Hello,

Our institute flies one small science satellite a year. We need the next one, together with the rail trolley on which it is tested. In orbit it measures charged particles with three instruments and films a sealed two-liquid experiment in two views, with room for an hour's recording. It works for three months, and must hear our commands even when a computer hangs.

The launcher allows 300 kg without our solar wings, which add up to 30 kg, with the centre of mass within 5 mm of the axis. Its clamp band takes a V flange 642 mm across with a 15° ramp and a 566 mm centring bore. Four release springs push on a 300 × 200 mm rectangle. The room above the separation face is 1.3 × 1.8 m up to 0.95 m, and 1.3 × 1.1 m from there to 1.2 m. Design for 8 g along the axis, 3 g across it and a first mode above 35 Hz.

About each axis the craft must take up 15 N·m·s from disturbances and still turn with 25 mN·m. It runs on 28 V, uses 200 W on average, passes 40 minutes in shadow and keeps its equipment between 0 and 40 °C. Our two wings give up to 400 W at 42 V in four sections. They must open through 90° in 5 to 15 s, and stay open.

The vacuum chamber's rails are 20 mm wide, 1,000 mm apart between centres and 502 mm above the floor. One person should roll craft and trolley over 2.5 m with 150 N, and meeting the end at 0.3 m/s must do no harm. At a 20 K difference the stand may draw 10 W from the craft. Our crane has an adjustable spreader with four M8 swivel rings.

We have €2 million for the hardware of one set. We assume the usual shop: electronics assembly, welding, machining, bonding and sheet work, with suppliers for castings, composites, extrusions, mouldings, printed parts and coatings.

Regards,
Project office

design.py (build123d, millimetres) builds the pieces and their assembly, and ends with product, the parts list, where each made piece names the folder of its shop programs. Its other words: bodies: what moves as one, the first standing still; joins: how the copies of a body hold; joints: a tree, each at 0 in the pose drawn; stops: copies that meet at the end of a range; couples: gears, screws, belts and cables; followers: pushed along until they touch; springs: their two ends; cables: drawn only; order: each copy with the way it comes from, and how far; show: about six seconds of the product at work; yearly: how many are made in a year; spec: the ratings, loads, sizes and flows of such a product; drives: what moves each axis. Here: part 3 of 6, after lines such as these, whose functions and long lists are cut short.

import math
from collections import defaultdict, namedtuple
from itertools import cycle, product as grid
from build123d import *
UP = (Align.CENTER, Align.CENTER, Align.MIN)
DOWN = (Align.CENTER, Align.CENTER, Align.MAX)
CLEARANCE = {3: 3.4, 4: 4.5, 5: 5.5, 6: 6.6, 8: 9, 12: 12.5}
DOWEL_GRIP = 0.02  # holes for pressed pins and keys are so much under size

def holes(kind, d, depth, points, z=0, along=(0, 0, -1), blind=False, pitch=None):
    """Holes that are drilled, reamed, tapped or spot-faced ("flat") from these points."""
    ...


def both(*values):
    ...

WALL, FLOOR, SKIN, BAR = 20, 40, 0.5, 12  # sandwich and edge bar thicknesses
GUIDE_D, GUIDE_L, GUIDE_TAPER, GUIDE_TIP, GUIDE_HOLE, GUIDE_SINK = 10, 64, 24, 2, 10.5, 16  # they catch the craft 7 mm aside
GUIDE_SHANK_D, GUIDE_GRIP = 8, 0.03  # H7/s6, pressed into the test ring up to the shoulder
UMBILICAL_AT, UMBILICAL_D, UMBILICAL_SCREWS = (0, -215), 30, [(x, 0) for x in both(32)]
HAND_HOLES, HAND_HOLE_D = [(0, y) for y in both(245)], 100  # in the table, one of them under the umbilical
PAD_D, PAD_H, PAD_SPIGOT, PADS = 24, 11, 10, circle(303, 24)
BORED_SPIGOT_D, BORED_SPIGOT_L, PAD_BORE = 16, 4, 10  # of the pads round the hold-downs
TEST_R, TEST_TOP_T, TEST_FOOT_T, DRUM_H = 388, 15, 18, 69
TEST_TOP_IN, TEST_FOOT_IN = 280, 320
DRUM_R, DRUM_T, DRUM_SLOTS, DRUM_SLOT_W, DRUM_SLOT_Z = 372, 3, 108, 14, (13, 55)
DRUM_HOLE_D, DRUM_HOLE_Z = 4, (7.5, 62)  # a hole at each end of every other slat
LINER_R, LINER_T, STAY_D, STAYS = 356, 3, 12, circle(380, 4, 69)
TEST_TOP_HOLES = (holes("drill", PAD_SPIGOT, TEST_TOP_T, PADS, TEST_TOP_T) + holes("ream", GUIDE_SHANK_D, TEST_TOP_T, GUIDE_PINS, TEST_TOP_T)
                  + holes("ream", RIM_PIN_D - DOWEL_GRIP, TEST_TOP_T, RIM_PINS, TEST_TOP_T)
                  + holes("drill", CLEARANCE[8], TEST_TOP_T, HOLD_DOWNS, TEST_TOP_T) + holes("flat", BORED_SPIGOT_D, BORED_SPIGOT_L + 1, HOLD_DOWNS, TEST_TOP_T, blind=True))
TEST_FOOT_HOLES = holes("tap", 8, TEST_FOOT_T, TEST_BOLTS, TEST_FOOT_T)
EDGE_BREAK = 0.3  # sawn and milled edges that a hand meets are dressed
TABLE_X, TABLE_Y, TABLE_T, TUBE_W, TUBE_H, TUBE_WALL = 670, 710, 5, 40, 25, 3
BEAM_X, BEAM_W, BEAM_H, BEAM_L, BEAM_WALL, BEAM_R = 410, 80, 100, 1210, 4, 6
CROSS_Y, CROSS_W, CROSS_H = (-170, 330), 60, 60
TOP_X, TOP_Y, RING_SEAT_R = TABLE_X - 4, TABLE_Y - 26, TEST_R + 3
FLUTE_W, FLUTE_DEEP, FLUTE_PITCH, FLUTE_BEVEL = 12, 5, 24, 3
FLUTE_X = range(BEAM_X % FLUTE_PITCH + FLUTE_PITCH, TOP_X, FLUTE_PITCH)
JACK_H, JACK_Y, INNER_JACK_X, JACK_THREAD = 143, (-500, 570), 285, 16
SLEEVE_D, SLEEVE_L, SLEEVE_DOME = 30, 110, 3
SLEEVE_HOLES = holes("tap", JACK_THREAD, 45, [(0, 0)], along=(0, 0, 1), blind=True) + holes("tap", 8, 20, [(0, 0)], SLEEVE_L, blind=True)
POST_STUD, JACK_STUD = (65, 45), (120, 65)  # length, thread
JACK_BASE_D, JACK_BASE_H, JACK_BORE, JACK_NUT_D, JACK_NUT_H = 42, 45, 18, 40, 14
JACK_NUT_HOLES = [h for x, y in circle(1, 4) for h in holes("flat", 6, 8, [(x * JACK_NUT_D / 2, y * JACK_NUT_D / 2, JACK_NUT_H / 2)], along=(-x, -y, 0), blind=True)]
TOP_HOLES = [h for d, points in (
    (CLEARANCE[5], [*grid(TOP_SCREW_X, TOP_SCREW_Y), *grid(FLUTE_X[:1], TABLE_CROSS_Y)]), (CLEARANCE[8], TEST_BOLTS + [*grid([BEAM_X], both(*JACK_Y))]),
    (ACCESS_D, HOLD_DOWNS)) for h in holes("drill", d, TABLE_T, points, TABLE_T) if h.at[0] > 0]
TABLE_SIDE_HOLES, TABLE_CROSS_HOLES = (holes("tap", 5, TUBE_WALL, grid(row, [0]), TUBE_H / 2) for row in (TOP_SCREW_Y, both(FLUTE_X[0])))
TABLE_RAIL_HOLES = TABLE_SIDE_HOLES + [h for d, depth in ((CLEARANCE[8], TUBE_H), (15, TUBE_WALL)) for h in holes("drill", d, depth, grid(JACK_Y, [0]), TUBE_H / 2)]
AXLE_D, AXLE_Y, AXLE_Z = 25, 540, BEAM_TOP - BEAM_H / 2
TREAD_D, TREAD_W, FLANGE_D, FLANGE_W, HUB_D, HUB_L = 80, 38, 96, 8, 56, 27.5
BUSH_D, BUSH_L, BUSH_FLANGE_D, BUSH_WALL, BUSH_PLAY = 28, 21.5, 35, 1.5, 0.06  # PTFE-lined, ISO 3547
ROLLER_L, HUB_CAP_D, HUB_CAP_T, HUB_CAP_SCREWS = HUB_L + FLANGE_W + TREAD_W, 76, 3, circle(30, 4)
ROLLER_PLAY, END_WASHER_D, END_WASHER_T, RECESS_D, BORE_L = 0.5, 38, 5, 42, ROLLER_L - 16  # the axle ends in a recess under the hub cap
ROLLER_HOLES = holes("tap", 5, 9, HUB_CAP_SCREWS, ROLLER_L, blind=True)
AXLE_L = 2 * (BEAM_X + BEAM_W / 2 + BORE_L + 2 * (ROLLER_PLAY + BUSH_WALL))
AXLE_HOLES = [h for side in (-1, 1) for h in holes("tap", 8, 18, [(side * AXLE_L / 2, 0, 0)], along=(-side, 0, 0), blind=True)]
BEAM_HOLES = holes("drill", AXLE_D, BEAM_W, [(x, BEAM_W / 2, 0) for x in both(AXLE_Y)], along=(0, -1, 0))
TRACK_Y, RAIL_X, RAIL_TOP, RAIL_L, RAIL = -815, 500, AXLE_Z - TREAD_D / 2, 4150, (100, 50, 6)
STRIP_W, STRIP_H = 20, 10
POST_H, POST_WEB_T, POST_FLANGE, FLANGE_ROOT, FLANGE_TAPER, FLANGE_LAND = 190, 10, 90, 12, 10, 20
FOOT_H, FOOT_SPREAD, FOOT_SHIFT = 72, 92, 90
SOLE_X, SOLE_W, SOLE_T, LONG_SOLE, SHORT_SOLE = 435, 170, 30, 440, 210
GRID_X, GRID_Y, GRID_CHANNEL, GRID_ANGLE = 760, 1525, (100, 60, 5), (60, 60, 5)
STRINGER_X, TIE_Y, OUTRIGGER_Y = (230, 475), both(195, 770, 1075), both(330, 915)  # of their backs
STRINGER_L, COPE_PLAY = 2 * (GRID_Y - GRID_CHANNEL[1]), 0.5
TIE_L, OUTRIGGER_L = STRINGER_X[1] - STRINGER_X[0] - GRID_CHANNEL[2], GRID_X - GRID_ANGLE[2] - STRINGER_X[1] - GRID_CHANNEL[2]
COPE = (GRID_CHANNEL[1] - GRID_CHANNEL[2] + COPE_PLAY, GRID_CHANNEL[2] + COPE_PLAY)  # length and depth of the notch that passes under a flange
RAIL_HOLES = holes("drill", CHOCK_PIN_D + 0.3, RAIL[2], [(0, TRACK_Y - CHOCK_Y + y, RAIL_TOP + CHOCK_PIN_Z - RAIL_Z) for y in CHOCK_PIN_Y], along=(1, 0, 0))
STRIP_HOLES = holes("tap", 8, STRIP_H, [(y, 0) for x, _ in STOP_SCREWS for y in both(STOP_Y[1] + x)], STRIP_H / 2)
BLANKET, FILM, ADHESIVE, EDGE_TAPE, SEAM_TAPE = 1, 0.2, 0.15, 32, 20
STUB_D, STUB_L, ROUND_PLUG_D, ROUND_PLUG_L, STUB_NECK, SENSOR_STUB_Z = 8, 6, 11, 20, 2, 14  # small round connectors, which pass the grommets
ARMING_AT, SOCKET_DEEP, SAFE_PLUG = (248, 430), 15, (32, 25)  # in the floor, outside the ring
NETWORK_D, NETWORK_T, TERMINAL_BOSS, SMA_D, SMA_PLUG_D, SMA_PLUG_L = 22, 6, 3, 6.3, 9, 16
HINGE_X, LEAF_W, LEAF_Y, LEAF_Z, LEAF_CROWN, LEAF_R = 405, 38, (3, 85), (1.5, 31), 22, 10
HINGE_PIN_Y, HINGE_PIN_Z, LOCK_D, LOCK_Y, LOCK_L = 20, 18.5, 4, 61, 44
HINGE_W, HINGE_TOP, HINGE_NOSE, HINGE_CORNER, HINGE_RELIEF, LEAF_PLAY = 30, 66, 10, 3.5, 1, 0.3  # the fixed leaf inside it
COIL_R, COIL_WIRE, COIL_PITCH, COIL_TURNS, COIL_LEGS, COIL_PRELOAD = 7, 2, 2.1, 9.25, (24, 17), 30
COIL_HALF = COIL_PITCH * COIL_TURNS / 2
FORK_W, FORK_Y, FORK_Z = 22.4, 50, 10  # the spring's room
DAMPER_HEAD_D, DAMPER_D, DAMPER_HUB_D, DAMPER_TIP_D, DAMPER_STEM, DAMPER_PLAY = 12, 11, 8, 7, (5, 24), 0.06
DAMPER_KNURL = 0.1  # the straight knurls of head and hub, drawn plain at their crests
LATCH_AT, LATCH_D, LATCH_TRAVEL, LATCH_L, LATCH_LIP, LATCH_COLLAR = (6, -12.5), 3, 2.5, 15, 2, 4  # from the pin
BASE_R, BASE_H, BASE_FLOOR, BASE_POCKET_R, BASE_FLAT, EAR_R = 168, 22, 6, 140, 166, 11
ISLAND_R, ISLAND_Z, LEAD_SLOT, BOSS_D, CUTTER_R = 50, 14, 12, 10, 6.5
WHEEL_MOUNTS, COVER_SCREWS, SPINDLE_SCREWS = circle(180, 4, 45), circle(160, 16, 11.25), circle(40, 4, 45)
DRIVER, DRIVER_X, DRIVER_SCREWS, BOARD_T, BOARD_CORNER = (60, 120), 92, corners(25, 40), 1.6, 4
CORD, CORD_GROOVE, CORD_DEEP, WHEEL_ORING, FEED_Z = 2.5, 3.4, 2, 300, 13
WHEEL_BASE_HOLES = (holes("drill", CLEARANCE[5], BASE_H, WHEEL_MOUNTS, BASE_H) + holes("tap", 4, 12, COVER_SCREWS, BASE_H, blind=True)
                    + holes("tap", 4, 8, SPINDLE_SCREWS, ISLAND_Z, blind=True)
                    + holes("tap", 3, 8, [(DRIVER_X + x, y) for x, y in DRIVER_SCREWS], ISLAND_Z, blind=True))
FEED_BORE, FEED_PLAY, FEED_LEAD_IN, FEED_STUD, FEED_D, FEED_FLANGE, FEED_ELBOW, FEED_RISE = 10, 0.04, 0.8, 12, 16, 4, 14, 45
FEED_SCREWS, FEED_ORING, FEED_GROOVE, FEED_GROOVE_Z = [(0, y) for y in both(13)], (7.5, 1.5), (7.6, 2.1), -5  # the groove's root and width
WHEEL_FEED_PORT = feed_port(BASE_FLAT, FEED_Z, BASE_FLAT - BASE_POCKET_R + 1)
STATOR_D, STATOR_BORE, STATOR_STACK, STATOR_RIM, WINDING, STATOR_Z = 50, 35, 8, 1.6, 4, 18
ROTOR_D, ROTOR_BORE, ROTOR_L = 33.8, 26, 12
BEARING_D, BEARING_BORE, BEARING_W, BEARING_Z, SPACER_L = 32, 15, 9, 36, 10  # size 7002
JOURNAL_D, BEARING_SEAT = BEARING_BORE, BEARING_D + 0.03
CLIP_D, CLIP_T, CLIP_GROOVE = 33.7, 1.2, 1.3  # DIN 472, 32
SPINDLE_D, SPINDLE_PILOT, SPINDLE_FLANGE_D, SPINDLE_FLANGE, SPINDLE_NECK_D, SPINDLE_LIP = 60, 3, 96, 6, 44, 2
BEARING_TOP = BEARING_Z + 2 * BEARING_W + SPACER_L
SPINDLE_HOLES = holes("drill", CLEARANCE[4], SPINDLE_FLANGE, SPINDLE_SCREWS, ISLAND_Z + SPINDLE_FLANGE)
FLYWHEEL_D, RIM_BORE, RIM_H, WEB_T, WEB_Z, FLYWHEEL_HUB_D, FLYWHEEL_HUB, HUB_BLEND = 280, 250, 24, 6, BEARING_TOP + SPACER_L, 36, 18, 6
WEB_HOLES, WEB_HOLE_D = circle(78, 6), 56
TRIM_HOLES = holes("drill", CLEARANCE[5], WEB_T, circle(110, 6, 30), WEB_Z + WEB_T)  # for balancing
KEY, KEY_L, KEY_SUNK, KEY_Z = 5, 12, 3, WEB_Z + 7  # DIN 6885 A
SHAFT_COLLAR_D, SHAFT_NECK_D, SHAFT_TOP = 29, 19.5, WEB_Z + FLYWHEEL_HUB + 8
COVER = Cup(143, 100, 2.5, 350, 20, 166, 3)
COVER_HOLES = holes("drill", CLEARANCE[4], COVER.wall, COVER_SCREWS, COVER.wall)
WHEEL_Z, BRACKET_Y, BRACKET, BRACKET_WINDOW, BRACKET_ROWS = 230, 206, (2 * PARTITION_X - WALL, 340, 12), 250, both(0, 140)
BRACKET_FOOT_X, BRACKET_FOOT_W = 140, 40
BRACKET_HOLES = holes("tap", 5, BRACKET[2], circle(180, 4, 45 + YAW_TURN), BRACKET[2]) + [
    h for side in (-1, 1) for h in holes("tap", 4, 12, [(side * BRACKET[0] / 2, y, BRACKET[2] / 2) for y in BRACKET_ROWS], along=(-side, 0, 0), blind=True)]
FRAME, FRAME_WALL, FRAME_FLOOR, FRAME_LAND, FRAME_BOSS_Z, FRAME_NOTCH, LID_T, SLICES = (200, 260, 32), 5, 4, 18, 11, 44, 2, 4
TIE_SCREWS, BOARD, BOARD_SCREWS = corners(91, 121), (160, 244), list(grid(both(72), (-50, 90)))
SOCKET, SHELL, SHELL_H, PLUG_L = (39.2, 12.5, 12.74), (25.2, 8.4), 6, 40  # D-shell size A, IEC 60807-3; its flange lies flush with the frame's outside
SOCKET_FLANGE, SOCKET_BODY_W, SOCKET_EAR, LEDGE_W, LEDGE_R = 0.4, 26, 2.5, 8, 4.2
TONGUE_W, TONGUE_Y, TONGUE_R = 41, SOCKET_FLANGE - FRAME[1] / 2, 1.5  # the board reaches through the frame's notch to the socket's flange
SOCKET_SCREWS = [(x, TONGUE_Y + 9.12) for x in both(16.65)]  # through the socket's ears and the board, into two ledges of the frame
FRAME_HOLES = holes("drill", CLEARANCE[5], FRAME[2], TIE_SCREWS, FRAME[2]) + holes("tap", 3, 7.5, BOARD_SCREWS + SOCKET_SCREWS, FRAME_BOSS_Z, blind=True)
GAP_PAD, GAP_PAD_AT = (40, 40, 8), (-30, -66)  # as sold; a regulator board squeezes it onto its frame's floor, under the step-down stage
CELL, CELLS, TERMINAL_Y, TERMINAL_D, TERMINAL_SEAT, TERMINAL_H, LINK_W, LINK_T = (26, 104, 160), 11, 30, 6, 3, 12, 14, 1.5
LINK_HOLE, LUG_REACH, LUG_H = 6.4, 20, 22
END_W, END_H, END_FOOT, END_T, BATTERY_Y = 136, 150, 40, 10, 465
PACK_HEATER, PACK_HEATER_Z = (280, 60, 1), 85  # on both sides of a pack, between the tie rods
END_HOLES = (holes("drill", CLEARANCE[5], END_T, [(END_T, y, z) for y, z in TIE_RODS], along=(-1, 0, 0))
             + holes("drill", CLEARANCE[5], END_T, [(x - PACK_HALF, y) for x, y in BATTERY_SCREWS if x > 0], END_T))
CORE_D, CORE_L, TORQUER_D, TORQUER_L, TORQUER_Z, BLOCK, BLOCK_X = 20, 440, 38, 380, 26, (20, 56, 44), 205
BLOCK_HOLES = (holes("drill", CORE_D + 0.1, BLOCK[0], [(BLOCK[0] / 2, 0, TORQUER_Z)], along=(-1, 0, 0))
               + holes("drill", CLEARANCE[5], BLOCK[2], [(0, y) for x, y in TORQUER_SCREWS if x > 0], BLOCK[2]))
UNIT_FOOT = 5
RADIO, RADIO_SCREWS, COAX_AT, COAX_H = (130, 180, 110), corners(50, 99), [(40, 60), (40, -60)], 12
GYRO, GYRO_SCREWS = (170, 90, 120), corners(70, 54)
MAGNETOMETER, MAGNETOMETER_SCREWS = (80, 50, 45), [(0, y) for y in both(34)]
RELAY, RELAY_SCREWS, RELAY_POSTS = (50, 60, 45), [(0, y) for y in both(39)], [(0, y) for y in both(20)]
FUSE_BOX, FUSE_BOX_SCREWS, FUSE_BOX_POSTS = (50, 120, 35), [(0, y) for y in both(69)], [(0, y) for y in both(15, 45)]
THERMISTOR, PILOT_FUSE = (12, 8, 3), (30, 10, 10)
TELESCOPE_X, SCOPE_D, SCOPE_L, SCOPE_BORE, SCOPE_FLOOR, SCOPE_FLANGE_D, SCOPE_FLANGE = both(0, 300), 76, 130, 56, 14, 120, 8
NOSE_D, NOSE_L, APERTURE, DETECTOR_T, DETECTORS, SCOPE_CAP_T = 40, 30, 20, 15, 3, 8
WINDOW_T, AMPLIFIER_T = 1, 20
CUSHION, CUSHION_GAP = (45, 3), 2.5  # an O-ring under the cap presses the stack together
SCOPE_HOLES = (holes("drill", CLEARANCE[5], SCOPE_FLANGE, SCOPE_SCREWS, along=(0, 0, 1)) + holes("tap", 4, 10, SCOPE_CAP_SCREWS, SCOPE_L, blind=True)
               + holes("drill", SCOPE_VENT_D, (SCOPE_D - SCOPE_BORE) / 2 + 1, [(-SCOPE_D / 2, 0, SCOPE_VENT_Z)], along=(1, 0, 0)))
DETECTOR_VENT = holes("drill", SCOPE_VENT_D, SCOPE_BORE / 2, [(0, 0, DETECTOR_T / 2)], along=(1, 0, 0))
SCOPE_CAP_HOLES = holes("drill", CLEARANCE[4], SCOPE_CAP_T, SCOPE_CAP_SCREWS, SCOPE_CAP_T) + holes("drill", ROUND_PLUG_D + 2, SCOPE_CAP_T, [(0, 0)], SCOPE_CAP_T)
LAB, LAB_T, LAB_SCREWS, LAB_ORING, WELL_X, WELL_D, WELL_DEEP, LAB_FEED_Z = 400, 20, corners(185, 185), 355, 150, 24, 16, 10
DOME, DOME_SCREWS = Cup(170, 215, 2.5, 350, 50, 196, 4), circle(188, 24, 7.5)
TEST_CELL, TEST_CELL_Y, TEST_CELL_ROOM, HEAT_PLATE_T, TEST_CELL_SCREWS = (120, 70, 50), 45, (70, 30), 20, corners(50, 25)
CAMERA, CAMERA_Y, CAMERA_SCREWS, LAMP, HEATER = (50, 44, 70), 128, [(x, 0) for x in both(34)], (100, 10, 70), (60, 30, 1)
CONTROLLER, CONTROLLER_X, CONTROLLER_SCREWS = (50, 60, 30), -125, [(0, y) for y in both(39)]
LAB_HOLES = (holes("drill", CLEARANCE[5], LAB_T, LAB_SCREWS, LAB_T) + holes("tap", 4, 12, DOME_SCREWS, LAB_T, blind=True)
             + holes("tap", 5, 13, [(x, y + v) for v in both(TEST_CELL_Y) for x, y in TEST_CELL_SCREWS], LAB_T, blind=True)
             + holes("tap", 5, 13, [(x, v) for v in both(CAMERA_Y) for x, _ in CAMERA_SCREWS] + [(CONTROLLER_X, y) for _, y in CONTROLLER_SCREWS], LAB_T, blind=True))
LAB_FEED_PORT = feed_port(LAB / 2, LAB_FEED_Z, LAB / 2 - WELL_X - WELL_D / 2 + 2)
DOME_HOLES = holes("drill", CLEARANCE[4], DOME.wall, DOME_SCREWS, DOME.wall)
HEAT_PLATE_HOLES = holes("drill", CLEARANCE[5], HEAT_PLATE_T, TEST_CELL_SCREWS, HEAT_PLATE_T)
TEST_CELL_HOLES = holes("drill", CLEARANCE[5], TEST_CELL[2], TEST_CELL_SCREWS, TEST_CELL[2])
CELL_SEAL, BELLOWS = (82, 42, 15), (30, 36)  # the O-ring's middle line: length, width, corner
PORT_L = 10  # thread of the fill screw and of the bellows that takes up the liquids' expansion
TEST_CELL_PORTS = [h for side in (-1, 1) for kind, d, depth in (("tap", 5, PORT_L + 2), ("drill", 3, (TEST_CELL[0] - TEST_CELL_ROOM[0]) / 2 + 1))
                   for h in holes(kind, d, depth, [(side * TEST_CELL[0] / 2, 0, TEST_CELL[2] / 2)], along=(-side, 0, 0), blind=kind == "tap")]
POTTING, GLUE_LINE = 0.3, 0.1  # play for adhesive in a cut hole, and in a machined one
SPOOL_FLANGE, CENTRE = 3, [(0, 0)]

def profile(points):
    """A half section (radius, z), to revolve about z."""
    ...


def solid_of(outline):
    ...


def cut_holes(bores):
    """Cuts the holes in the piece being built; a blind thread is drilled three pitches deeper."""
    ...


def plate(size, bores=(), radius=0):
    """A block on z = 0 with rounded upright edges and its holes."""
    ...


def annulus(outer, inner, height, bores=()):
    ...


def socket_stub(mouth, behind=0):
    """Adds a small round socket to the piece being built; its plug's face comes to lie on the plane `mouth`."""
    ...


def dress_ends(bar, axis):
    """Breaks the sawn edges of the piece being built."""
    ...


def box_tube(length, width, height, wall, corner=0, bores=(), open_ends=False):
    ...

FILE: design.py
def make_hinge_spring():
    """One leg presses on the inside of the hood, and one is seated in the fixed leaf; the coil is a plain ring about x"""
    with BuildPart() as spring:
        with BuildSketch(Plane.YZ):
            Circle(COIL_R + COIL_WIRE / 2)
            Circle(COIL_R - COIL_WIRE / 2, mode=Mode.SUBTRACT)
        extrude(amount=COIL_HALF + COIL_WIRE / 2, both=True)
        with Locations(Plane((-COIL_HALF, 0, COIL_R), z_dir=(0, 1, 0))):
            Cylinder(COIL_WIRE / 2 - 0.02, COIL_LEGS[0], align=UP)
        with Locations((COIL_HALF, -COIL_R, 0)):
            Cylinder(COIL_WIRE / 2 - 0.02, COIL_LEGS[1], align=DOWN)
    return spring.part


DAMPER_END = FORK_W / 2 - 1


def make_damper_case():
    head, barrel, neck = (DAMPER_HEAD_D + DAMPER_KNURL) / 2, (DAMPER_D - DAMPER_PLAY) / 2, -HINGE_W / 2 - LEAF_PLAY
    with BuildPart() as case:
        add(solid_of([(head, -LEAF_W / 2), (head, neck - 0.5), (barrel, neck), (barrel, DAMPER_END - 0.5), (barrel - 0.5, DAMPER_END)]))
        with Locations((0, 0, DAMPER_END)):
            Cylinder((DAMPER_STEM[0] + DAMPER_PLAY) / 2, DAMPER_STEM[1], align=DOWN, mode=Mode.SUBTRACT)
    return case.part


def make_damper_rotor():
    stem, hub, tip, start = DAMPER_STEM[0] / 2, (DAMPER_HUB_D + DAMPER_KNURL) / 2, (DAMPER_TIP_D - DAMPER_PLAY) / 2, DAMPER_END + LEAF_PLAY
    return solid_of([(stem, start - DAMPER_STEM[1]), (stem, start), (hub, start), (hub, HINGE_W / 2 - 0.5), (tip, HINGE_W / 2),
                     (tip, LEAF_W / 2), (tip - 0.5, LEAF_W / 2 + 0.5)])


def make_lock_pin():
    """Without the sprung ball behind its tapered nose"""
    return solid_of([(LOCK_D / 4, -LOCK_L), (LOCK_D / 2, LOCK_D - LOCK_L), (LOCK_D / 2, 0), (4.5, 0), (4.5, 5.5), (4, 6)])


def make_latch_body():
    with BuildPart() as body:
        Cylinder(3, LATCH_L, align=DOWN)
        Cylinder(LATCH_D / 2 + 0.025, LATCH_L, align=DOWN, mode=Mode.SUBTRACT)
        with Locations((0, 0, -LATCH_LIP)):
            Cylinder(LATCH_COLLAR / 2 + 0.025, LATCH_L, align=DOWN, mode=Mode.SUBTRACT)
    return body.part


def make_latch_pin():
    """Held back by the hood's cheek; for folding, it is pushed in again through its hole"""
    collar = -LATCH_LIP - LATCH_TRAVEL
    return solid_of([(LATCH_COLLAR / 2, collar - LATCH_COLLAR), (LATCH_COLLAR / 2, collar), (LATCH_D / 2, collar),
                     (LATCH_D / 2, LEAF_PLAY - 0.5), (LATCH_D / 2 - 0.5, LEAF_PLAY)])


# ---- Momentum wheel
def cord_groove(bore):
    with BuildSketch() as groove:
        Circle((bore + CORD + CORD_GROOVE) / 2)
        Circle((bore + CORD - CORD_GROOVE) / 2, mode=Mode.SUBTRACT)
    return groove.sketch


def cut_port(bores):
    """Cuts a feedthrough's holes, with a lead-in for its O-ring."""
    cut_holes(bores)
    with Locations(Plane(bores[0].at, z_dir=bores[0].along)):
        Cone(FEED_BORE / 2 + FEED_LEAD_IN, 0, FEED_BORE / 2 + FEED_LEAD_IN, align=UP, mode=Mode.SUBTRACT)


def make_wheel_base():
    with BuildPart() as base:
        with BuildSketch() as outline:
            Circle(BASE_R)
            with PolarLocations(BASE_R, 4, 45):
                SlotCenterToCenter(2 * (math.hypot(*WHEEL_MOUNTS[0]) - BASE_R), 2 * EAR_R)
            fillet([v for v in outline.vertices() if abs(math.hypot(v.X, v.Y) - BASE_R) < 0.01 and abs(v.Y) > 1], CUTTER_R)
            with Locations((BASE_FLAT, 0)):
                Rectangle(20, 80, align=(Align.MIN, Align.CENTER), mode=Mode.SUBTRACT)
        extrude(amount=BASE_H)
        with Locations((0, 0, BASE_FLOOR)):
            Cylinder(BASE_POCKET_R, BASE_H, align=UP, mode=Mode.SUBTRACT)
        with BuildSketch(Plane.XY.offset(BASE_FLOOR)):  # seat of the spindle, open towards the board
            Circle(ISLAND_R)
            Circle(SPINDLE_D / 2, mode=Mode.SUBTRACT)
            Rectangle(ISLAND_R + 1, LEAD_SLOT, align=(Align.MIN, Align.CENTER), mode=Mode.SUBTRACT)
            with Locations(*[(DRIVER_X + x, y) for x, y in DRIVER_SCREWS]):
                Circle(BOSS_D / 2)
        extrude(amount=ISLAND_Z - BASE_FLOOR)
        extrude(Pos(0, 0, BASE_H) * cord_groove(WHEEL_ORING), -CORD_DEEP, mode=Mode.SUBTRACT)
        cut_holes(WHEEL_BASE_HOLES)
        cut_port(WHEEL_FEED_PORT)
    return base.part


STATOR_TOP = STATOR_Z + STATOR_STACK
SPINDLE_OUTLINE = [
    (SPINDLE_D / 2 - 0.55, ISLAND_Z - SPINDLE_PILOT), (SPINDLE_D / 2 - 0.05, ISLAND_Z - SPINDLE_PILOT + 0.5), (SPINDLE_D / 2 - 0.05, ISLAND_Z),
    (SPINDLE_FLANGE_D / 2, ISLAND_Z), (SPINDLE_FLANGE_D / 2, ISLAND_Z + SPINDLE_FLANGE), (SPINDLE_D / 2, ISLAND_Z + SPINDLE_FLANGE),
    (SPINDLE_D / 2, BEARING_Z), (SPINDLE_NECK_D / 2, BEARING_Z + 4), (SPINDLE_NECK_D / 2, BEARING_TOP + SPINDLE_LIP)]
SPINDLE_BORE = [
    (STATOR_D / 2 + 0.525, ISLAND_Z - SPINDLE_PILOT), (STATOR_D / 2 + 0.025, ISLAND_Z - SPINDLE_PILOT + 0.5), (STATOR_D / 2 + 0.025, STATOR_TOP),
    (STATOR_D / 2 - 1, STATOR_TOP), (STATOR_D / 2 - 1, STATOR_TOP + WINDING + 1), (BEARING_D / 2 + 0.5, STATOR_TOP + WINDING + 1),
    (BEARING_SEAT / 2, STATOR_TOP + WINDING + 1.5), (BEARING_SEAT / 2, BEARING_TOP), (BEARING_D / 2 - 2, BEARING_TOP), (BEARING_D / 2 - 2, BEARING_TOP + SPINDLE_LIP)]


def make_spindle_housing():
    with BuildPart() as housing:
        revolve(profile(SPINDLE_OUTLINE + SPINDLE_BORE[::-1]), Axis.Z)
        with Locations((0, 0, BEARING_Z)):
            Cylinder(CLIP_D / 2, CLIP_GROOVE, align=DOWN, mode=Mode.SUBTRACT)
        cut_holes(SPINDLE_HOLES)
    return housing.part


ROTOR_Z = STATOR_Z - (ROTOR_L - STATOR_STACK) / 2
HUB_TOP = WEB_Z + FLYWHEEL_HUB
SHAFT_OUTLINE = [
    (ROTOR_BORE / 2 - 0.52, ROTOR_Z), (ROTOR_BORE / 2 - 0.02, ROTOR_Z + 0.5), (ROTOR_BORE / 2 - 0.02, ROTOR_Z + ROTOR_L), (SHAFT_COLLAR_D / 2, ROTOR_Z + ROTOR_L),
    (SHAFT_COLLAR_D / 2, ROTOR_Z + ROTOR_L + 2), (SHAFT_NECK_D / 2, ROTOR_Z + ROTOR_L + 2), (SHAFT_NECK_D / 2, BEARING_Z), (JOURNAL_D / 2, BEARING_Z),
    (JOURNAL_D / 2, HUB_TOP - 3.5), (BEARING_BORE / 2 - 0.5, HUB_TOP - 3), (6, HUB_TOP - 3), (6, SHAFT_TOP - 1), (5, SHAFT_TOP)]
KEY_PLANE = Plane((BEARING_BORE / 2 - KEY_SUNK, 0, KEY_Z), x_dir=(0, 0, 1), z_dir=(1, 0, 0))


def make_wheel_shaft():
    with BuildPart() as shaft:
        add(solid_of(SHAFT_OUTLINE))
        with BuildSketch(KEY_PLANE):
            SlotOverall(KEY_L, KEY - DOWEL_GRIP)
        extrude(amount=KEY, mode=Mode.SUBTRACT)
    return shaft.part


def make_key():
    with BuildPart() as key:
        with BuildSketch(KEY_PLANE):
            SlotOverall(KEY_L, KEY)
        extrude(amount=KEY)
    return key.part


FLYWHEEL_BORE, KEYWAY_TO = JOURNAL_D + 0.02, BEARING_BORE / 2 + 2.3
RIM_Z = WEB_Z + WEB_T - RIM_H


def make_flywheel():
    with BuildPart() as wheel:
        revolve(profile([
            (FLYWHEEL_BORE / 2, WEB_Z), (RIM_BORE / 2, WEB_Z), (RIM_BORE / 2, RIM_Z), (FLYWHEEL_D / 2, RIM_Z), (FLYWHEEL_D / 2, WEB_Z + WEB_T),
            (FLYWHEEL_HUB_D / 2, WEB_Z + WEB_T), (FLYWHEEL_HUB_D / 2, HUB_TOP), (FLYWHEEL_BORE / 2, HUB_TOP)]), Axis.Z)
        fillet(wheel.edges().filter_by(GeomType.CIRCLE).group_by(Axis.Z)[-2].sort_by(SortBy.RADIUS)[0], HUB_BLEND)
        with BuildSketch(Plane.XY.offset(WEB_Z)):
            Rectangle(KEYWAY_TO, KEY, align=(Align.MIN, Align.CENTER))
            with Locations(*WEB_HOLES):
                Circle(WEB_HOLE_D / 2)
        extrude(amount=FLYWHEEL_HUB, mode=Mode.SUBTRACT)
        cut_holes(TRIM_HOLES)
    return wheel.part


INNER_SPACER, OUTER_SPACER = (SHAFT_NECK_D, BEARING_BORE + 0.1, SPACER_L), (BEARING_D - 0.1, BEARING_D - 4, SPACER_L)


def make_inner_spacer():
    return annulus(*INNER_SPACER)


def make_outer_spacer():
    return annulus(*OUTER_SPACER)


def make_bearing_inner():
    return annulus(20.4, BEARING_BORE, BEARING_W)


def make_bearing_outer():
    return annulus(BEARING_D, 20.5, BEARING_W)


def make_circlip():
    with BuildPart() as clip:
        with BuildSketch():
            Circle(CLIP_D / 2)
            with Locations((0, -0.6)):
                Circle(CLIP_D / 2 - 2.6, mode=Mode.SUBTRACT)
            Rectangle(6.6, CLIP_D, align=(Align.CENTER, Align.MAX), mode=Mode.SUBTRACT)
        extrude(amount=CLIP_T)
    return clip.part


def make_motor_stator():
    """Stack on z = 0, a winding head at each end, and the Hall sensors' board below."""
    with BuildPart() as stator:
        Cylinder(STATOR_D / 2, STATOR_STACK, align=UP)
        with Locations((0, 0, -WINDING - 1.2)):
            Cylinder(STATOR_D / 2 - STATOR_RIM, STATOR_STACK + 2 * WINDING + 1.2, align=UP)
        Cylinder(STATOR_BORE / 2, 60, mode=Mode.SUBTRACT)
        with PolarLocations(STATOR_BORE / 2, 18):
            Box(2.4, 1.2, 60, mode=Mode.SUBTRACT)
        with Locations((0, 0, STATOR_STACK + 1)):
            with PolarLocations(STATOR_D / 2, 18):
                Box(STATOR_D - STATOR_BORE, 0.8, WINDING, align=UP, mode=Mode.SUBTRACT)  # between the coils
    return stator.part


def make_motor_rotor():
    with BuildPart() as rotor:
        add(annulus(ROTOR_D, ROTOR_BORE, ROTOR_L))
        with PolarLocations(ROTOR_D / 2, 20):
            Box(4, 0.5, ROTOR_L, align=UP, mode=Mode.SUBTRACT)
    return rotor.part


def cup_arcs(cup, out=0):
    """Crown, knuckle and the bend to the flange, `out` from the inside, as centre, radius, first angle and sweep."""
    dish, bend = math.asin((cup.radius - cup.corner) / (cup.crown - cup.corner)), cup.bend + cup.wall
    knuckle, turn = (cup.radius - cup.corner, cup.height - cup.crown + (cup.crown - cup.corner) * math.cos(dish)), math.degrees(dish)
    return [((0, cup.height - cup.crown), cup.crown + out, 90, -turn), (knuckle, cup.corner + out, 90 - turn, turn - 90),
            ((cup.radius + bend, bend), bend - out, 180, 90)]


def spun_cup(cup, bores):
    with BuildPart() as shell:
        with BuildSketch(Plane.XZ):
            with BuildLine():
                for out in (0, cup.wall):
                    crown, knuckle, bend = [CenterArc(*arc) for arc in cup_arcs(cup, out)]
                    Line(knuckle @ 1, bend @ 0)
                    Line(bend @ 1, (cup.flange, out))
                Line((0, cup.height), (0, cup.height + cup.wall))
                Line((cup.flange, 0), (cup.flange, cup.wall))
            make_face()
        revolve(axis=Axis.Z)
        cut_holes(bores)
    return shell.part


def make_wheel_cover():
    return spun_cup(COVER, COVER_HOLES)


def o_ring(bore, cord=CORD):
    with BuildPart() as ring:
        Torus((bore + cord) / 2, cord / 2)
    return ring.part


def make_wheel_seal():
    return o_ring(WHEEL_ORING)


def make_feedthrough():
    """Hermetic socket along z with its angled plug along x; the flange's two screws clock it, and an O-ring seals its spigot"""
    with BuildPart() as feed:
        with BuildSketch():
            SlotCenterPoint((0, 0), FEED_SCREWS[1], FEED_D)
        extrude(amount=FEED_FLANGE)
        Cylinder((FEED_BORE - FEED_PLAY) / 2, FEED_STUD, align=DOWN)
        chamfer(feed.faces().sort_by(Axis.Z)[0].edges(), 0.5)
        with BuildSketch(Plane.XY.offset(FEED_GROOVE_Z)):
            Circle(FEED_BORE / 2)
            Circle(FEED_GROOVE[0] / 2, mode=Mode.SUBTRACT)
        extrude(amount=FEED_GROOVE[1] / 2, both=True, mode=Mode.SUBTRACT)
        Cylinder(FEED_D / 2, FEED_ELBOW + 8, align=UP)
        with Locations(Plane((0, 0, FEED_ELBOW), z_dir=(1, 0, 0))):
            Cylinder(6, FEED_RISE, align=UP)
        cut_holes(holes("drill", CLEARANCE[3], FEED_FLANGE, FEED_SCREWS, FEED_FLANGE))
    return feed.part


def make_feedthrough_seal():
    return o_ring(*FEED_ORING)


def driver_outline():
    with BuildSketch() as outline:
        RectangleRounded(*DRIVER, BOARD_CORNER)
    return outline.sketch


def bare_board(outline, screws):
    with BuildPart() as board:
        extrude(outline, BOARD_T)
        cut_holes(holes("drill", 3.2, BOARD_T, screws, BOARD_T))
    return board.part


def make_driver_board():
    return bare_board(driver_outline(), DRIVER_SCREWS)


def make_wheel_bracket():
    with BuildPart() as bracket:
        Box(*BRACKET, align=UP)
        with Locations(*[(x, 0) for x in both(BRACKET_FOOT_X)]):
            Box(BRACKET_FOOT_W, WHEEL_Z - FLOOR, BRACKET[2], align=(Align.CENTER, Align.MIN, Align.MIN))
        Cylinder(BRACKET_WINDOW / 2, BRACKET[2], align=UP, mode=Mode.SUBTRACT)
        cut_holes(BRACKET_HOLES)
    return bracket.part


# ---- Electronics
def make_frame():
    with BuildPart() as frame:
        Box(*FRAME, align=UP)
        fillet(frame.edges().filter_by(Axis.Z), 5)
        with BuildSketch(Plane.XY.offset(FRAME_BOSS_Z)) as room:
            RectangleRounded(FRAME[0] - 2 * FRAME_WALL, FRAME[1] - 2 * FRAME_LAND, CUTTER_R)
            RectangleRounded(FRAME[0] - 2 * FRAME_LAND, FRAME[1] - 2 * FRAME_WALL, CUTTER_R)
        extrude(amount=FRAME[2], mode=Mode.SUBTRACT)
        with BuildSketch(Plane.XY.offset(FRAME_FLOOR)) as well:
            add(room.sketch_local)
            for x, y in SOCKET_SCREWS:
                SlotCenterPoint((x, -FRAME[1] / 2), (x, y), LEDGE_W, mode=Mode.SUBTRACT)
            fillet([v for v in well.vertices().group_by(Axis.Y)[0] if abs(v.X) < FRAME_NOTCH], LEDGE_R)
        extrude(amount=FRAME[2], mode=Mode.SUBTRACT)
        with Locations(*BOARD_SCREWS):
            Cylinder(BOSS_D / 2, FRAME_BOSS_Z, align=UP)
        with Locations((0, -FRAME[1] / 2, FRAME_BOSS_Z)):
            Box(FRAME_NOTCH, 2 * FRAME_WALL, FRAME[2], align=UP, mode=Mode.SUBTRACT)
        cut_holes(FRAME_HOLES)
    return frame.part


def make_stack_lid():
    return plate((*FRAME[:2], LID_T), holes("drill", CLEARANCE[5], LID_T, TIE_SCREWS, LID_T), 5)


def make_gap_pad():
    return plate(GAP_PAD)


def board_outline():
    with BuildSketch() as outline:
        RectangleRounded(*BOARD, BOARD_CORNER)
        Rectangle(TONGUE_W, -TONGUE_Y, align=(Align.CENTER, Align.MAX))
        fillet([v for v in outline.vertices() if abs(v.X) < TONGUE_W], TONGUE_R)
    return outline.sketch


def make_computer_board():
    return bare_board(board_outline(), BOARD_SCREWS + SOCKET_SCREWS)


def make_power_board():
    return make_computer_board()


def make_regulator_board():
    return make_computer_board()


def d_shell():
    with BuildSketch() as shell:
        Trapezoid(*SHELL, 80)
        fillet(shell.vertices(), 2)
    return shell.sketch


def make_socket():
    with BuildPart() as socket:
        Box(*SOCKET[:2], SOCKET_FLANGE, align=DOWN)
        Box(SOCKET_BODY_W, *SOCKET[1:], align=DOWN)
        with Locations((0, (SOCKET_EAR - SOCKET[1]) / 2, 0)):
            Box(SOCKET[0], SOCKET_EAR, SOCKET[2], align=DOWN)
        extrude(d_shell(), SHELL_H)
        cut_holes(holes("drill", 3.2, SOCKET_EAR, [(x, -SOCKET[1] / 2, -FRAME[1] / 2 - y) for x, y in SOCKET_SCREWS], along=(0, 1, 0)))
    return socket.part


def make_plug():
    with BuildPart() as plug:
        with BuildSketch(Plane.XZ):
            half = SOCKET[0] / 2
            Polygon((-half, 0), (half, 0), (half, 16), (8, PLUG_L), (-8, PLUG_L), (-half, 16), align=None)
        extrude(amount=SOCKET[1] / 2, both=True)
        extrude(d_shell(), SHELL_H, mode=Mode.SUBTRACT)
    return plug.part


def round_plug(d, length, mouth):
    with BuildPart() as plug:
        Cylinder(d / 2, length, align=UP)
        chamfer(plug.faces().sort_by(Axis.Z)[-1].edges(), 2)
        Cylinder(mouth / 2, STUB_L, align=UP, mode=Mode.SUBTRACT)
    return plug.part


def make_round_plug():
    return round_plug(ROUND_PLUG_D, ROUND_PLUG_L, STUB_D)


def make_coax_plug():
    return round_plug(SMA_PLUG_D, SMA_PLUG_L, SMA_D)


def cased_unit(size, screws, posts=()):
    with BuildPart() as unit:
        Box(*size, align=UP)
        fillet(unit.edges().filter_by(Axis.Z), 4)
        Box(size[0], 2 * screws[-1][1] + 16, UNIT_FOOT, align=UP)
        extrude(Pos(0, 0, size[2]) * d_shell(), SHELL_H)
        for post in posts:
            with Locations((*post, size[2])):
                Cylinder(4, COAX_H, align=UP)
        cut_holes(holes("drill", CLEARANCE[5], UNIT_FOOT, screws, UNIT_FOOT))
    return unit.part


def make_transponder():
    return cased_unit(RADIO, RADIO_SCREWS, COAX_AT[:1])


def make_transmitter():
    return cased_unit(RADIO, RADIO_SCREWS, COAX_AT)


def make_gyro_package():
    return cased_unit(GYRO, GYRO_SCREWS)


def make_magnetometer():
    return cased_unit(MAGNETOMETER, MAGNETOMETER_SCREWS)


def make_battery_relay():
    return cased_unit(RELAY, RELAY_SCREWS, RELAY_POSTS)


def make_fuse_box():
    return cased_unit(FUSE_BOX, FUSE_BOX_SCREWS, FUSE_BOX_POSTS)


def make_pilot_fuse():
    return plate(PILOT_FUSE, radius=2)


def floor_socket(back, mouth):
    """A circular socket through the floor, with its flange on z = 0 and its two ends at these heights."""
    with BuildPart() as socket:
        with BuildSketch():
            SlotCenterToCenter(2 * UMBILICAL_SCREWS[1][0], 16)
            Circle(UMBILICAL_D / 2 + 6)
        extrude(amount=UNIT_FOOT)
        with Locations(Plane((0, 0, mouth), z_dir=(0, 0, back - mouth))):
            Cylinder(UMBILICAL_D / 2, abs(back - mouth), align=UP)
            Cylinder(UMBILICAL_D / 2 - 2, SOCKET_DEEP, align=UP, mode=Mode.SUBTRACT)
        cut_holes(holes("drill", CLEARANCE[5], UNIT_FOOT, UMBILICAL_SCREWS, UNIT_FOOT))
    return socket.part


UMBILICAL_BACK, WING_SOCKET_BACK = -FLOOR - 10, 20


def make_umbilical_socket():
    return floor_socket(UMBILICAL_BACK, 25)


def make_wing_socket():
    return floor_socket(WING_SOCKET_BACK, -FLOOR)


def make_arming_socket():
    return make_wing_socket()


def make_safe_plug():
    with BuildPart() as plug:
        Cylinder(SAFE_PLUG[0] / 2, SAFE_PLUG[1], align=UP)
        Cylinder(UMBILICAL_D / 2 - 2, SOCKET_DEEP, align=DOWN)
        chamfer([plug.edges().sort_by(Axis.Z)[k] for k in (0, -1)], 1)
    return plug.part


# ---- Battery and torquers
def make_cell():
    with BuildPart() as cell:
        Box(*CELL, align=UP)
        with Locations(*[(0, y, CELL[2]) for y in both(TERMINAL_Y)]):
            Cylinder(TERMINAL_D, TERMINAL_SEAT, align=UP)
            Cylinder(TERMINAL_D / 2, TERMINAL_H, align=UP)
    return cell.part


def make_cell_link():
    with BuildPart() as link:
        with BuildSketch():
            SlotCenterToCenter(CELL[0], LINK_W)
            with GridLocations(CELL[0], 0, 2, 1):
                Circle(LINK_HOLE / 2, mode=Mode.SUBTRACT)
        extrude(amount=LINK_T)
    return link.part

def make_ring_lug():
    with BuildPart() as lug:
        with BuildSketch():
            SlotCenterPoint((LUG_REACH / 2, 0), (0, 0), 2 * TERMINAL_D)
            Circle(LINK_HOLE / 2, mode=Mode.SUBTRACT)
        extrude(amount=LINK_T)
        with Locations((LUG_REACH, 0, 0)):
            Cylinder(3.5, LUG_H, align=UP)
    return lug.part


def make_battery_fuse():
    with BuildPart() as fuse:
        add(make_ring_lug())
        with Locations((CELL[0] / 2, 0, -TERMINAL_SEAT - 6)):  # its case hangs over the cell's edge, so that it can't turn
            Box(16, 20, LUG_H, align=(Align.MIN, Align.CENTER, Align.MIN))
    return fuse.part


END_SECTION = [(0, 0), (END_FOOT, 0), (END_FOOT, END_T), (END_T, END_T), (END_T, END_H), (0, END_H)]


def make_battery_end():
    with BuildPart() as end:
        with BuildSketch(Plane.XZ):
            Polygon(*END_SECTION, align=None)
        extrude(amount=END_W / 2, both=True)
        cut_holes(END_HOLES)
    return end.part


def make_thermistor():
    return plate(THERMISTOR)


def make_battery_heater():
    return plate(PACK_HEATER)


def make_torquer_core():
    return annulus(CORE_D, 0, CORE_L)


COIL_MOUTH = Plane((-TORQUER_D / 2 - STUB_NECK, 0, TORQUER_L / 2), z_dir=(-1, 0, 0))


def make_torquer_coil():
    with BuildPart() as coil:
        add(annulus(TORQUER_D, CORE_D + GLUE_LINE, TORQUER_L))
        socket_stub(COIL_MOUTH, 1)
    return coil.part


def make_torquer_block():
    return plate(BLOCK, BLOCK_HOLES)


# ---- Payload
SCOPE_OUTLINE = [(NOSE_D / 2, -NOSE_L), (NOSE_D / 2, 0), (SCOPE_FLANGE_D / 2, 0), (SCOPE_FLANGE_D / 2, SCOPE_FLANGE), (SCOPE_D / 2, SCOPE_FLANGE), (SCOPE_D / 2, SCOPE_L)]
SCOPE_INSIDE = [(APERTURE / 2, -NOSE_L), (APERTURE / 2, SCOPE_FLOOR), (SCOPE_BORE / 2, SCOPE_FLOOR), (SCOPE_BORE / 2, SCOPE_L - 1), (SCOPE_BORE / 2 + 0.5, SCOPE_L)]


def make_telescope_body():
    with BuildPart() as body:
        revolve(profile(SCOPE_OUTLINE + SCOPE_INSIDE[::-1]), Axis.Z)
        cut_holes(SCOPE_HOLES)
    return body.part


def make_telescope_cap():
    return annulus(SCOPE_D, 0, SCOPE_CAP_T, SCOPE_CAP_HOLES)


def make_silicon_detector():
    with BuildPart() as mount:
        Cylinder(SCOPE_BORE / 2 - 0.1, DETECTOR_T, align=UP)
        Cylinder(APERTURE * 0.75, DETECTOR_T - 1, align=UP, mode=Mode.SUBTRACT)
        cut_holes(DETECTOR_VENT)
    return mount.part


def make_foil_window():
    """Keeps sunlight off the detectors"""
    with BuildPart() as window:
        Cylinder(SCOPE_BORE / 2 - 0.1, WINDOW_T, align=UP)
        Cylinder(APERTURE / 2, WINDOW_T - FILM, align=UP, mode=Mode.SUBTRACT)
    return window.part


SCINTILLATOR_Z, AMPLIFIER_Z = SCOPE_FLOOR + WINDOW_T + DETECTORS * DETECTOR_T, SCOPE_L - CUSHION_GAP - AMPLIFIER_T
AMPLIFIER_MOUTH = Plane.XY.offset(AMPLIFIER_T + STUB_NECK)


def make_scintillator():
    return annulus(SCOPE_BORE - 0.2, 0, AMPLIFIER_Z - SCINTILLATOR_Z)


def make_pulse_amplifier():
    with BuildPart() as amplifier:
        Cylinder(SCOPE_BORE / 2 - 0.1, AMPLIFIER_T, align=UP)
        socket_stub(AMPLIFIER_MOUTH)
    return amplifier.part


def make_cushion_ring():
    return o_ring(*CUSHION)


def make_experiment_base():
    with BuildPart() as base:
        Box(LAB, LAB, LAB_T, align=UP)
        fillet(base.edges().filter_by(Axis.Z), 15)
        extrude(Pos(0, 0, LAB_T) * cord_groove(LAB_ORING), -CORD_DEEP, mode=Mode.SUBTRACT)
        with Locations((WELL_X, 0, LAB_T)):
            Cylinder(WELL_D / 2, WELL_DEEP, align=DOWN, mode=Mode.SUBTRACT)
        cut_holes(LAB_HOLES)
        cut_port(LAB_FEED_PORT)
    return base.part


def make_experiment_dome():
    return spun_cup(DOME, DOME_HOLES)


def make_experiment_seal():
    return o_ring(LAB_ORING)


def make_heat_plate():
    with BuildPart() as block:
        add(plate((*TEST_CELL[:2], HEAT_PLATE_T), HEAT_PLATE_HOLES))
        length, width, corner = CELL_SEAL
        with BuildSketch(Plane.XY.offset(HEAT_PLATE_T)):
            RectangleRounded(length + CORD_GROOVE, width + CORD_GROOVE, corner + CORD_GROOVE / 2)
            RectangleRounded(length - CORD_GROOVE, width - CORD_GROOVE, corner - CORD_GROOVE / 2, mode=Mode.SUBTRACT)
        extrude(amount=-CORD_DEEP, mode=Mode.SUBTRACT)
    return block.part


def make_cell_seal():
    with BuildSketch() as middle:
        RectangleRounded(*CELL_SEAL)
    path = middle.wire()
    with BuildPart() as ring:
        with BuildSketch(Plane(path @ 0, z_dir=path % 0)):
            Circle(CORD / 2)
        sweep(path=path)
    return ring.part


def make_test_cell():
    with BuildPart() as cell:
        with BuildSketch():
            Rectangle(*TEST_CELL[:2])
            RectangleRounded(*TEST_CELL_ROOM, 9, mode=Mode.SUBTRACT)
        extrude(amount=TEST_CELL[2])
        cut_holes(TEST_CELL_HOLES + TEST_CELL_PORTS)
    return cell.part


def make_fill_screw():
    return make_screw(5, PORT_L)


def make_bellows():
    with BuildPart() as bellows:
        Cylinder(BELLOWS[0] / 2, BELLOWS[1], align=UP)
        Cylinder(2.5, PORT_L, align=DOWN)
        Cylinder(1, PORT_L, align=DOWN, mode=Mode.SUBTRACT)
    return bellows.part


def make_foil_heater():
    return plate(HEATER)


def make_heater_controller():
    return cased_unit(CONTROLLER, CONTROLLER_SCREWS)


def make_light_panel():
    return plate(LAMP)


def make_camera():
    with BuildPart() as camera:
        Box(*CAMERA, align=UP)
        Box(2 * CAMERA_SCREWS[1][0] + 16, 24, UNIT_FOOT, align=UP)
        with Locations(Plane((0, 0, HEAT_PLATE_T + TEST_CELL[2] / 2), z_dir=(0, -1, 0))):
            Cylinder(15, CAMERA[1] / 2 + 18, align=UP)
        cut_holes(holes("drill", CLEARANCE[5], UNIT_FOOT, CAMERA_SCREWS, UNIT_FOOT))
    return camera.part


# ---- Test ring
def make_test_ring_top():
    return annulus(2 * TEST_R, 2 * TEST_TOP_IN, TEST_TOP_T, TEST_TOP_HOLES)


def make_test_ring_foot():
    return annulus(2 * TEST_R, 2 * TEST_FOOT_IN, TEST_FOOT_T, TEST_FOOT_HOLES)


def make_slotted_drum():
    with BuildPart() as drum:
        add(annulus(2 * DRUM_R, 2 * (DRUM_R - DRUM_T), DRUM_H))
        with Locations((0, 0, DRUM_SLOT_Z[0])):
            with PolarLocations(DRUM_R, DRUM_SLOTS, 180 / DRUM_SLOTS):
                Box(4 * DRUM_T, DRUM_SLOT_W, DRUM_SLOT_Z[1] - DRUM_SLOT_Z[0], align=UP, mode=Mode.SUBTRACT)
        with Locations(*[(0, 0, z) for z in DRUM_HOLE_Z]):
            with PolarLocations(DRUM_R, DRUM_SLOTS // 2, 360 / DRUM_SLOTS):
                Cylinder(DRUM_HOLE_D / 2, 4 * DRUM_T, rotation=(0, 90, 0), mode=Mode.SUBTRACT)
    return drum.part


def make_drum_liner():
    return annulus(2 * LINER_R, 2 * (LINER_R - LINER_T), DRUM_H)


def make_drum_stay():
    return annulus(STAY_D, 0, DRUM_H)


def pad_outline(d, length):
    return [(d / 2 - 0.5, -length), ((d - GLUE_LINE) / 2, 1 - length), ((d - GLUE_LINE) / 2, 0), (PAD_D / 2, 0), (PAD_D / 2, PAD_H)]


PAD_OUTLINE, BORED_PAD_OUTLINE = pad_outline(PAD_SPIGOT, PAD_SPIGOT), pad_outline(BORED_SPIGOT_D, BORED_SPIGOT_L)
GUIDE_SHANK = [(GUIDE_SHANK_D / 2 - 0.5, 0), *[((GUIDE_SHANK_D + GUIDE_GRIP) / 2, z) for z in (1, TEST_TOP_T)], (GUIDE_D / 2, TEST_TOP_T)]
GUIDE_NOSE = [(GUIDE_TIP / 2, GUIDE_L), (GUIDE_D / 2, GUIDE_L - GUIDE_TAPER)]


def make_guide_pin():
    return solid_of(GUIDE_SHANK + GUIDE_NOSE[::-1])


def make_insulating_pad():
    return solid_of(PAD_OUTLINE)


def make_bored_pad():
    with BuildPart() as pad:
        revolve(profile([(PAD_BORE / 2, -BORED_SPIGOT_L), *BORED_PAD_OUTLINE, (PAD_BORE / 2, PAD_H)]), Axis.Z)
    return pad.part


# ---- Table and trolley: tubes lie along x, as (length, width, height, wall, corner radius)
TABLE_RAIL, TABLE_SIDE, TABLE_END, TABLE_CROSS = (
    (length, TUBE_W, TUBE_H, TUBE_WALL, TUBE_WALL) for length in (2 * (TABLE_Y - TUBE_W), 2 * TABLE_Y, 2 * (TABLE_X - TUBE_W), 2 * BEAM_X - TUBE_W))
SIDE_BEAM = (BEAM_L, BEAM_W, BEAM_H, BEAM_WALL, BEAM_R)
CROSS_BEAM = (2 * BEAM_X - BEAM_W, CROSS_W, CROSS_H, TUBE_WALL, TUBE_WALL)
SLEEVE_OUTLINE = [(SLEEVE_D / 2 - SLEEVE_DOME, 0), (SLEEVE_D / 2, SLEEVE_DOME), (SLEEVE_D / 2, SLEEVE_L - 1), (SLEEVE_D / 2 - 1, SLEEVE_L)]
JACK_NUT_THREAD = holes("tap", JACK_THREAD, JACK_NUT_H, CENTRE, JACK_NUT_H)
ROLLER_OUTLINE = [(HUB_D / 2, 0), (HUB_D / 2, HUB_L), (FLANGE_D / 2, HUB_L), (FLANGE_D / 2, HUB_L + FLANGE_W - 2),
                  (TREAD_D / 2, HUB_L + FLANGE_W), (TREAD_D / 2, ROLLER_L - 2), (TREAD_D / 2 - 2, ROLLER_L)]
ROLLER_BORE = [(RECESS_D / 2, ROLLER_L), (RECESS_D / 2, BORE_L), (BUSH_D / 2 + 1, BORE_L), (BUSH_D / 2, BORE_L - 1), (BUSH_D / 2, 1), (BUSH_D / 2 + 1, 0)]


def top_outline():
    with BuildSketch() as outline:
        Rectangle(TOP_X, 2 * TOP_Y, align=(Align.MIN, Align.CENTER))
        with Locations(*HAND_HOLES):
            Circle(HAND_HOLE_D / 2, mode=Mode.SUBTRACT)
    return outline.sketch


def make_table_top():
    with BuildPart() as top:
        extrude(top_outline(), TABLE_T + FLUTE_DEEP)
        chamfer(top.edges().group_by(Axis.Z)[-1], EDGE_BREAK)
        with BuildSketch(Plane.XZ):
            with Locations(*[(x, TABLE_T + FLUTE_DEEP) for x in FLUTE_X]):
                Rectangle(FLUTE_W, 2 * FLUTE_DEEP)
                Trapezoid(FLUTE_W + 4 * FLUTE_BEVEL, 2 * FLUTE_BEVEL, 45, rotation=180)
        extrude(amount=TOP_Y, both=True, mode=Mode.SUBTRACT)
        with Locations((0, 0, TABLE_T)):
            Cylinder(RING_SEAT_R, FLUTE_DEEP, align=UP, mode=Mode.SUBTRACT)
            with Locations(*HAND_HOLES):
                Cone(HAND_HOLE_D / 2 - EDGE_BREAK, HAND_HOLE_D / 2 + EDGE_BREAK, 2 * EDGE_BREAK, align=DOWN, mode=Mode.SUBTRACT)
        cut_holes(TOP_HOLES)
    return top.part


def make_table_rail():
    return box_tube(*TABLE_RAIL, TABLE_RAIL_HOLES)


def make_table_side():
    return box_tube(*TABLE_SIDE, TABLE_SIDE_HOLES, open_ends=True)


def make_table_end():
    return box_tube(*TABLE_END)


def make_table_cross():
    return box_tube(*TABLE_CROSS, TABLE_CROSS_HOLES)


def stud_outline(length):
    return [(JACK_THREAD / 2, 0), (JACK_THREAD / 2, length - 1.5), (JACK_THREAD / 2 - 1.5, length)]


def make_post_stud():
    return solid_of(stud_outline(POST_STUD[0]))


def make_post_sleeve():
    with BuildPart() as sleeve:
        add(solid_of(SLEEVE_OUTLINE))
        cut_holes(SLEEVE_HOLES)
    return sleeve.part


def make_jack_stud():
    return solid_of(stud_outline(JACK_STUD[0]))


def make_jack_base():
    return annulus(JACK_BASE_D, JACK_BORE, JACK_BASE_H)


def make_jack_nut():
    """Turned by a tommy bar."""
    return annulus(JACK_NUT_D, 0, JACK_NUT_H, JACK_NUT_THREAD + JACK_NUT_HOLES)


def make_side_beam():
    return box_tube(*SIDE_BEAM, BEAM_HOLES, open_ends=True)


def make_cross_beam():
    return box_tube(*CROSS_BEAM)


def make_axle():
    with BuildPart() as axle:
        Cylinder(AXLE_D / 2, AXLE_L, rotation=(0, 90, 0))
        cut_holes(AXLE_HOLES)
    return axle.part


def make_rail_wheel():
    with BuildPart() as wheel:
        revolve(profile(ROLLER_OUTLINE + ROLLER_BORE), Axis.Z)
        cut_holes(ROLLER_HOLES)
    return wheel.part


def make_hub_cap():
    return annulus(HUB_CAP_D, 0, HUB_CAP_T, holes("drill", CLEARANCE[5], HUB_CAP_T, HUB_CAP_SCREWS, HUB_CAP_T))


def make_wheel_bush():
    with BuildPart() as bush:
        Cylinder(BUSH_D / 2, BUSH_L - BUSH_WALL, align=DOWN)
        chamfer(bush.faces().sort_by(Axis.Z)[0].edges(), 0.5)
        Cylinder(BUSH_FLANGE_D / 2, BUSH_WALL, align=UP)
        Cylinder((AXLE_D + BUSH_PLAY) / 2, 2 * BUSH_L, mode=Mode.SUBTRACT)
    return bush.part


def make_end_washer():
    return annulus(END_WASHER_D, CLEARANCE[8], END_WASHER_T)


# ---- Rails, posts and base frame
def rolled(size, length, flanges, copes=(), bores=()):
    """A channel about z = 0 or an angle on it, along y with its back at x = 0; `copes` are the y of the ends whose flanges are cut back."""
    high, wide, wall = size
    levels = both(high / 2) if flanges == 2 else [0]
    with BuildPart() as bar:
        with BuildSketch(Plane.XZ):
            with Locations((0, levels[0])):
                Rectangle(wide, high, align=Align.MIN)
            with Locations((wall, levels[0] + wall)):
                Rectangle(wide, high - flanges * wall, align=Align.MIN, mode=Mode.SUBTRACT)
        extrude(amount=length / 2, both=True)
        if copes:
            with Locations(*grid([0], copes, levels)):
                Box(2 * wide, 2 * COPE[0], 2 * COPE[1], mode=Mode.SUBTRACT)
        else:
            dress_ends(bar, Axis.Y)
        cut_holes(bores)
    return bar.part


def make_rail():
    return rolled(RAIL, RAIL_L, 2, bores=RAIL_HOLES)


def make_stringer():
    return rolled(GRID_CHANNEL, STRINGER_L, 2)


def make_end_member():
    return rolled(GRID_CHANNEL, 2 * GRID_X, 2)


def make_middle_tie():
    return rolled(GRID_CHANNEL, 2 * STRINGER_X[0], 2)


def make_side_tie():
    return rolled(GRID_CHANNEL, TIE_L, 2, [TIE_L / 2])


def make_outrigger():
    return rolled(GRID_ANGLE, OUTRIGGER_L, 1, both(OUTRIGGER_L / 2))


def make_edge_angle():
    return rolled(GRID_ANGLE, STRINGER_L, 1)


def make_running_strip():
    with BuildPart() as strip:
        Box(RAIL_L, STRIP_W, STRIP_H)
        cut_holes(STRIP_HOLES)
    return strip.part


POST_WEB, FOOT_WEB, SOLE = (POST_WEB_T, POST_H - 2 * FLANGE_ROOT), (POST_WEB_T, FOOT_H - FLANGE_ROOT), (SOLE_W, SOLE_T)
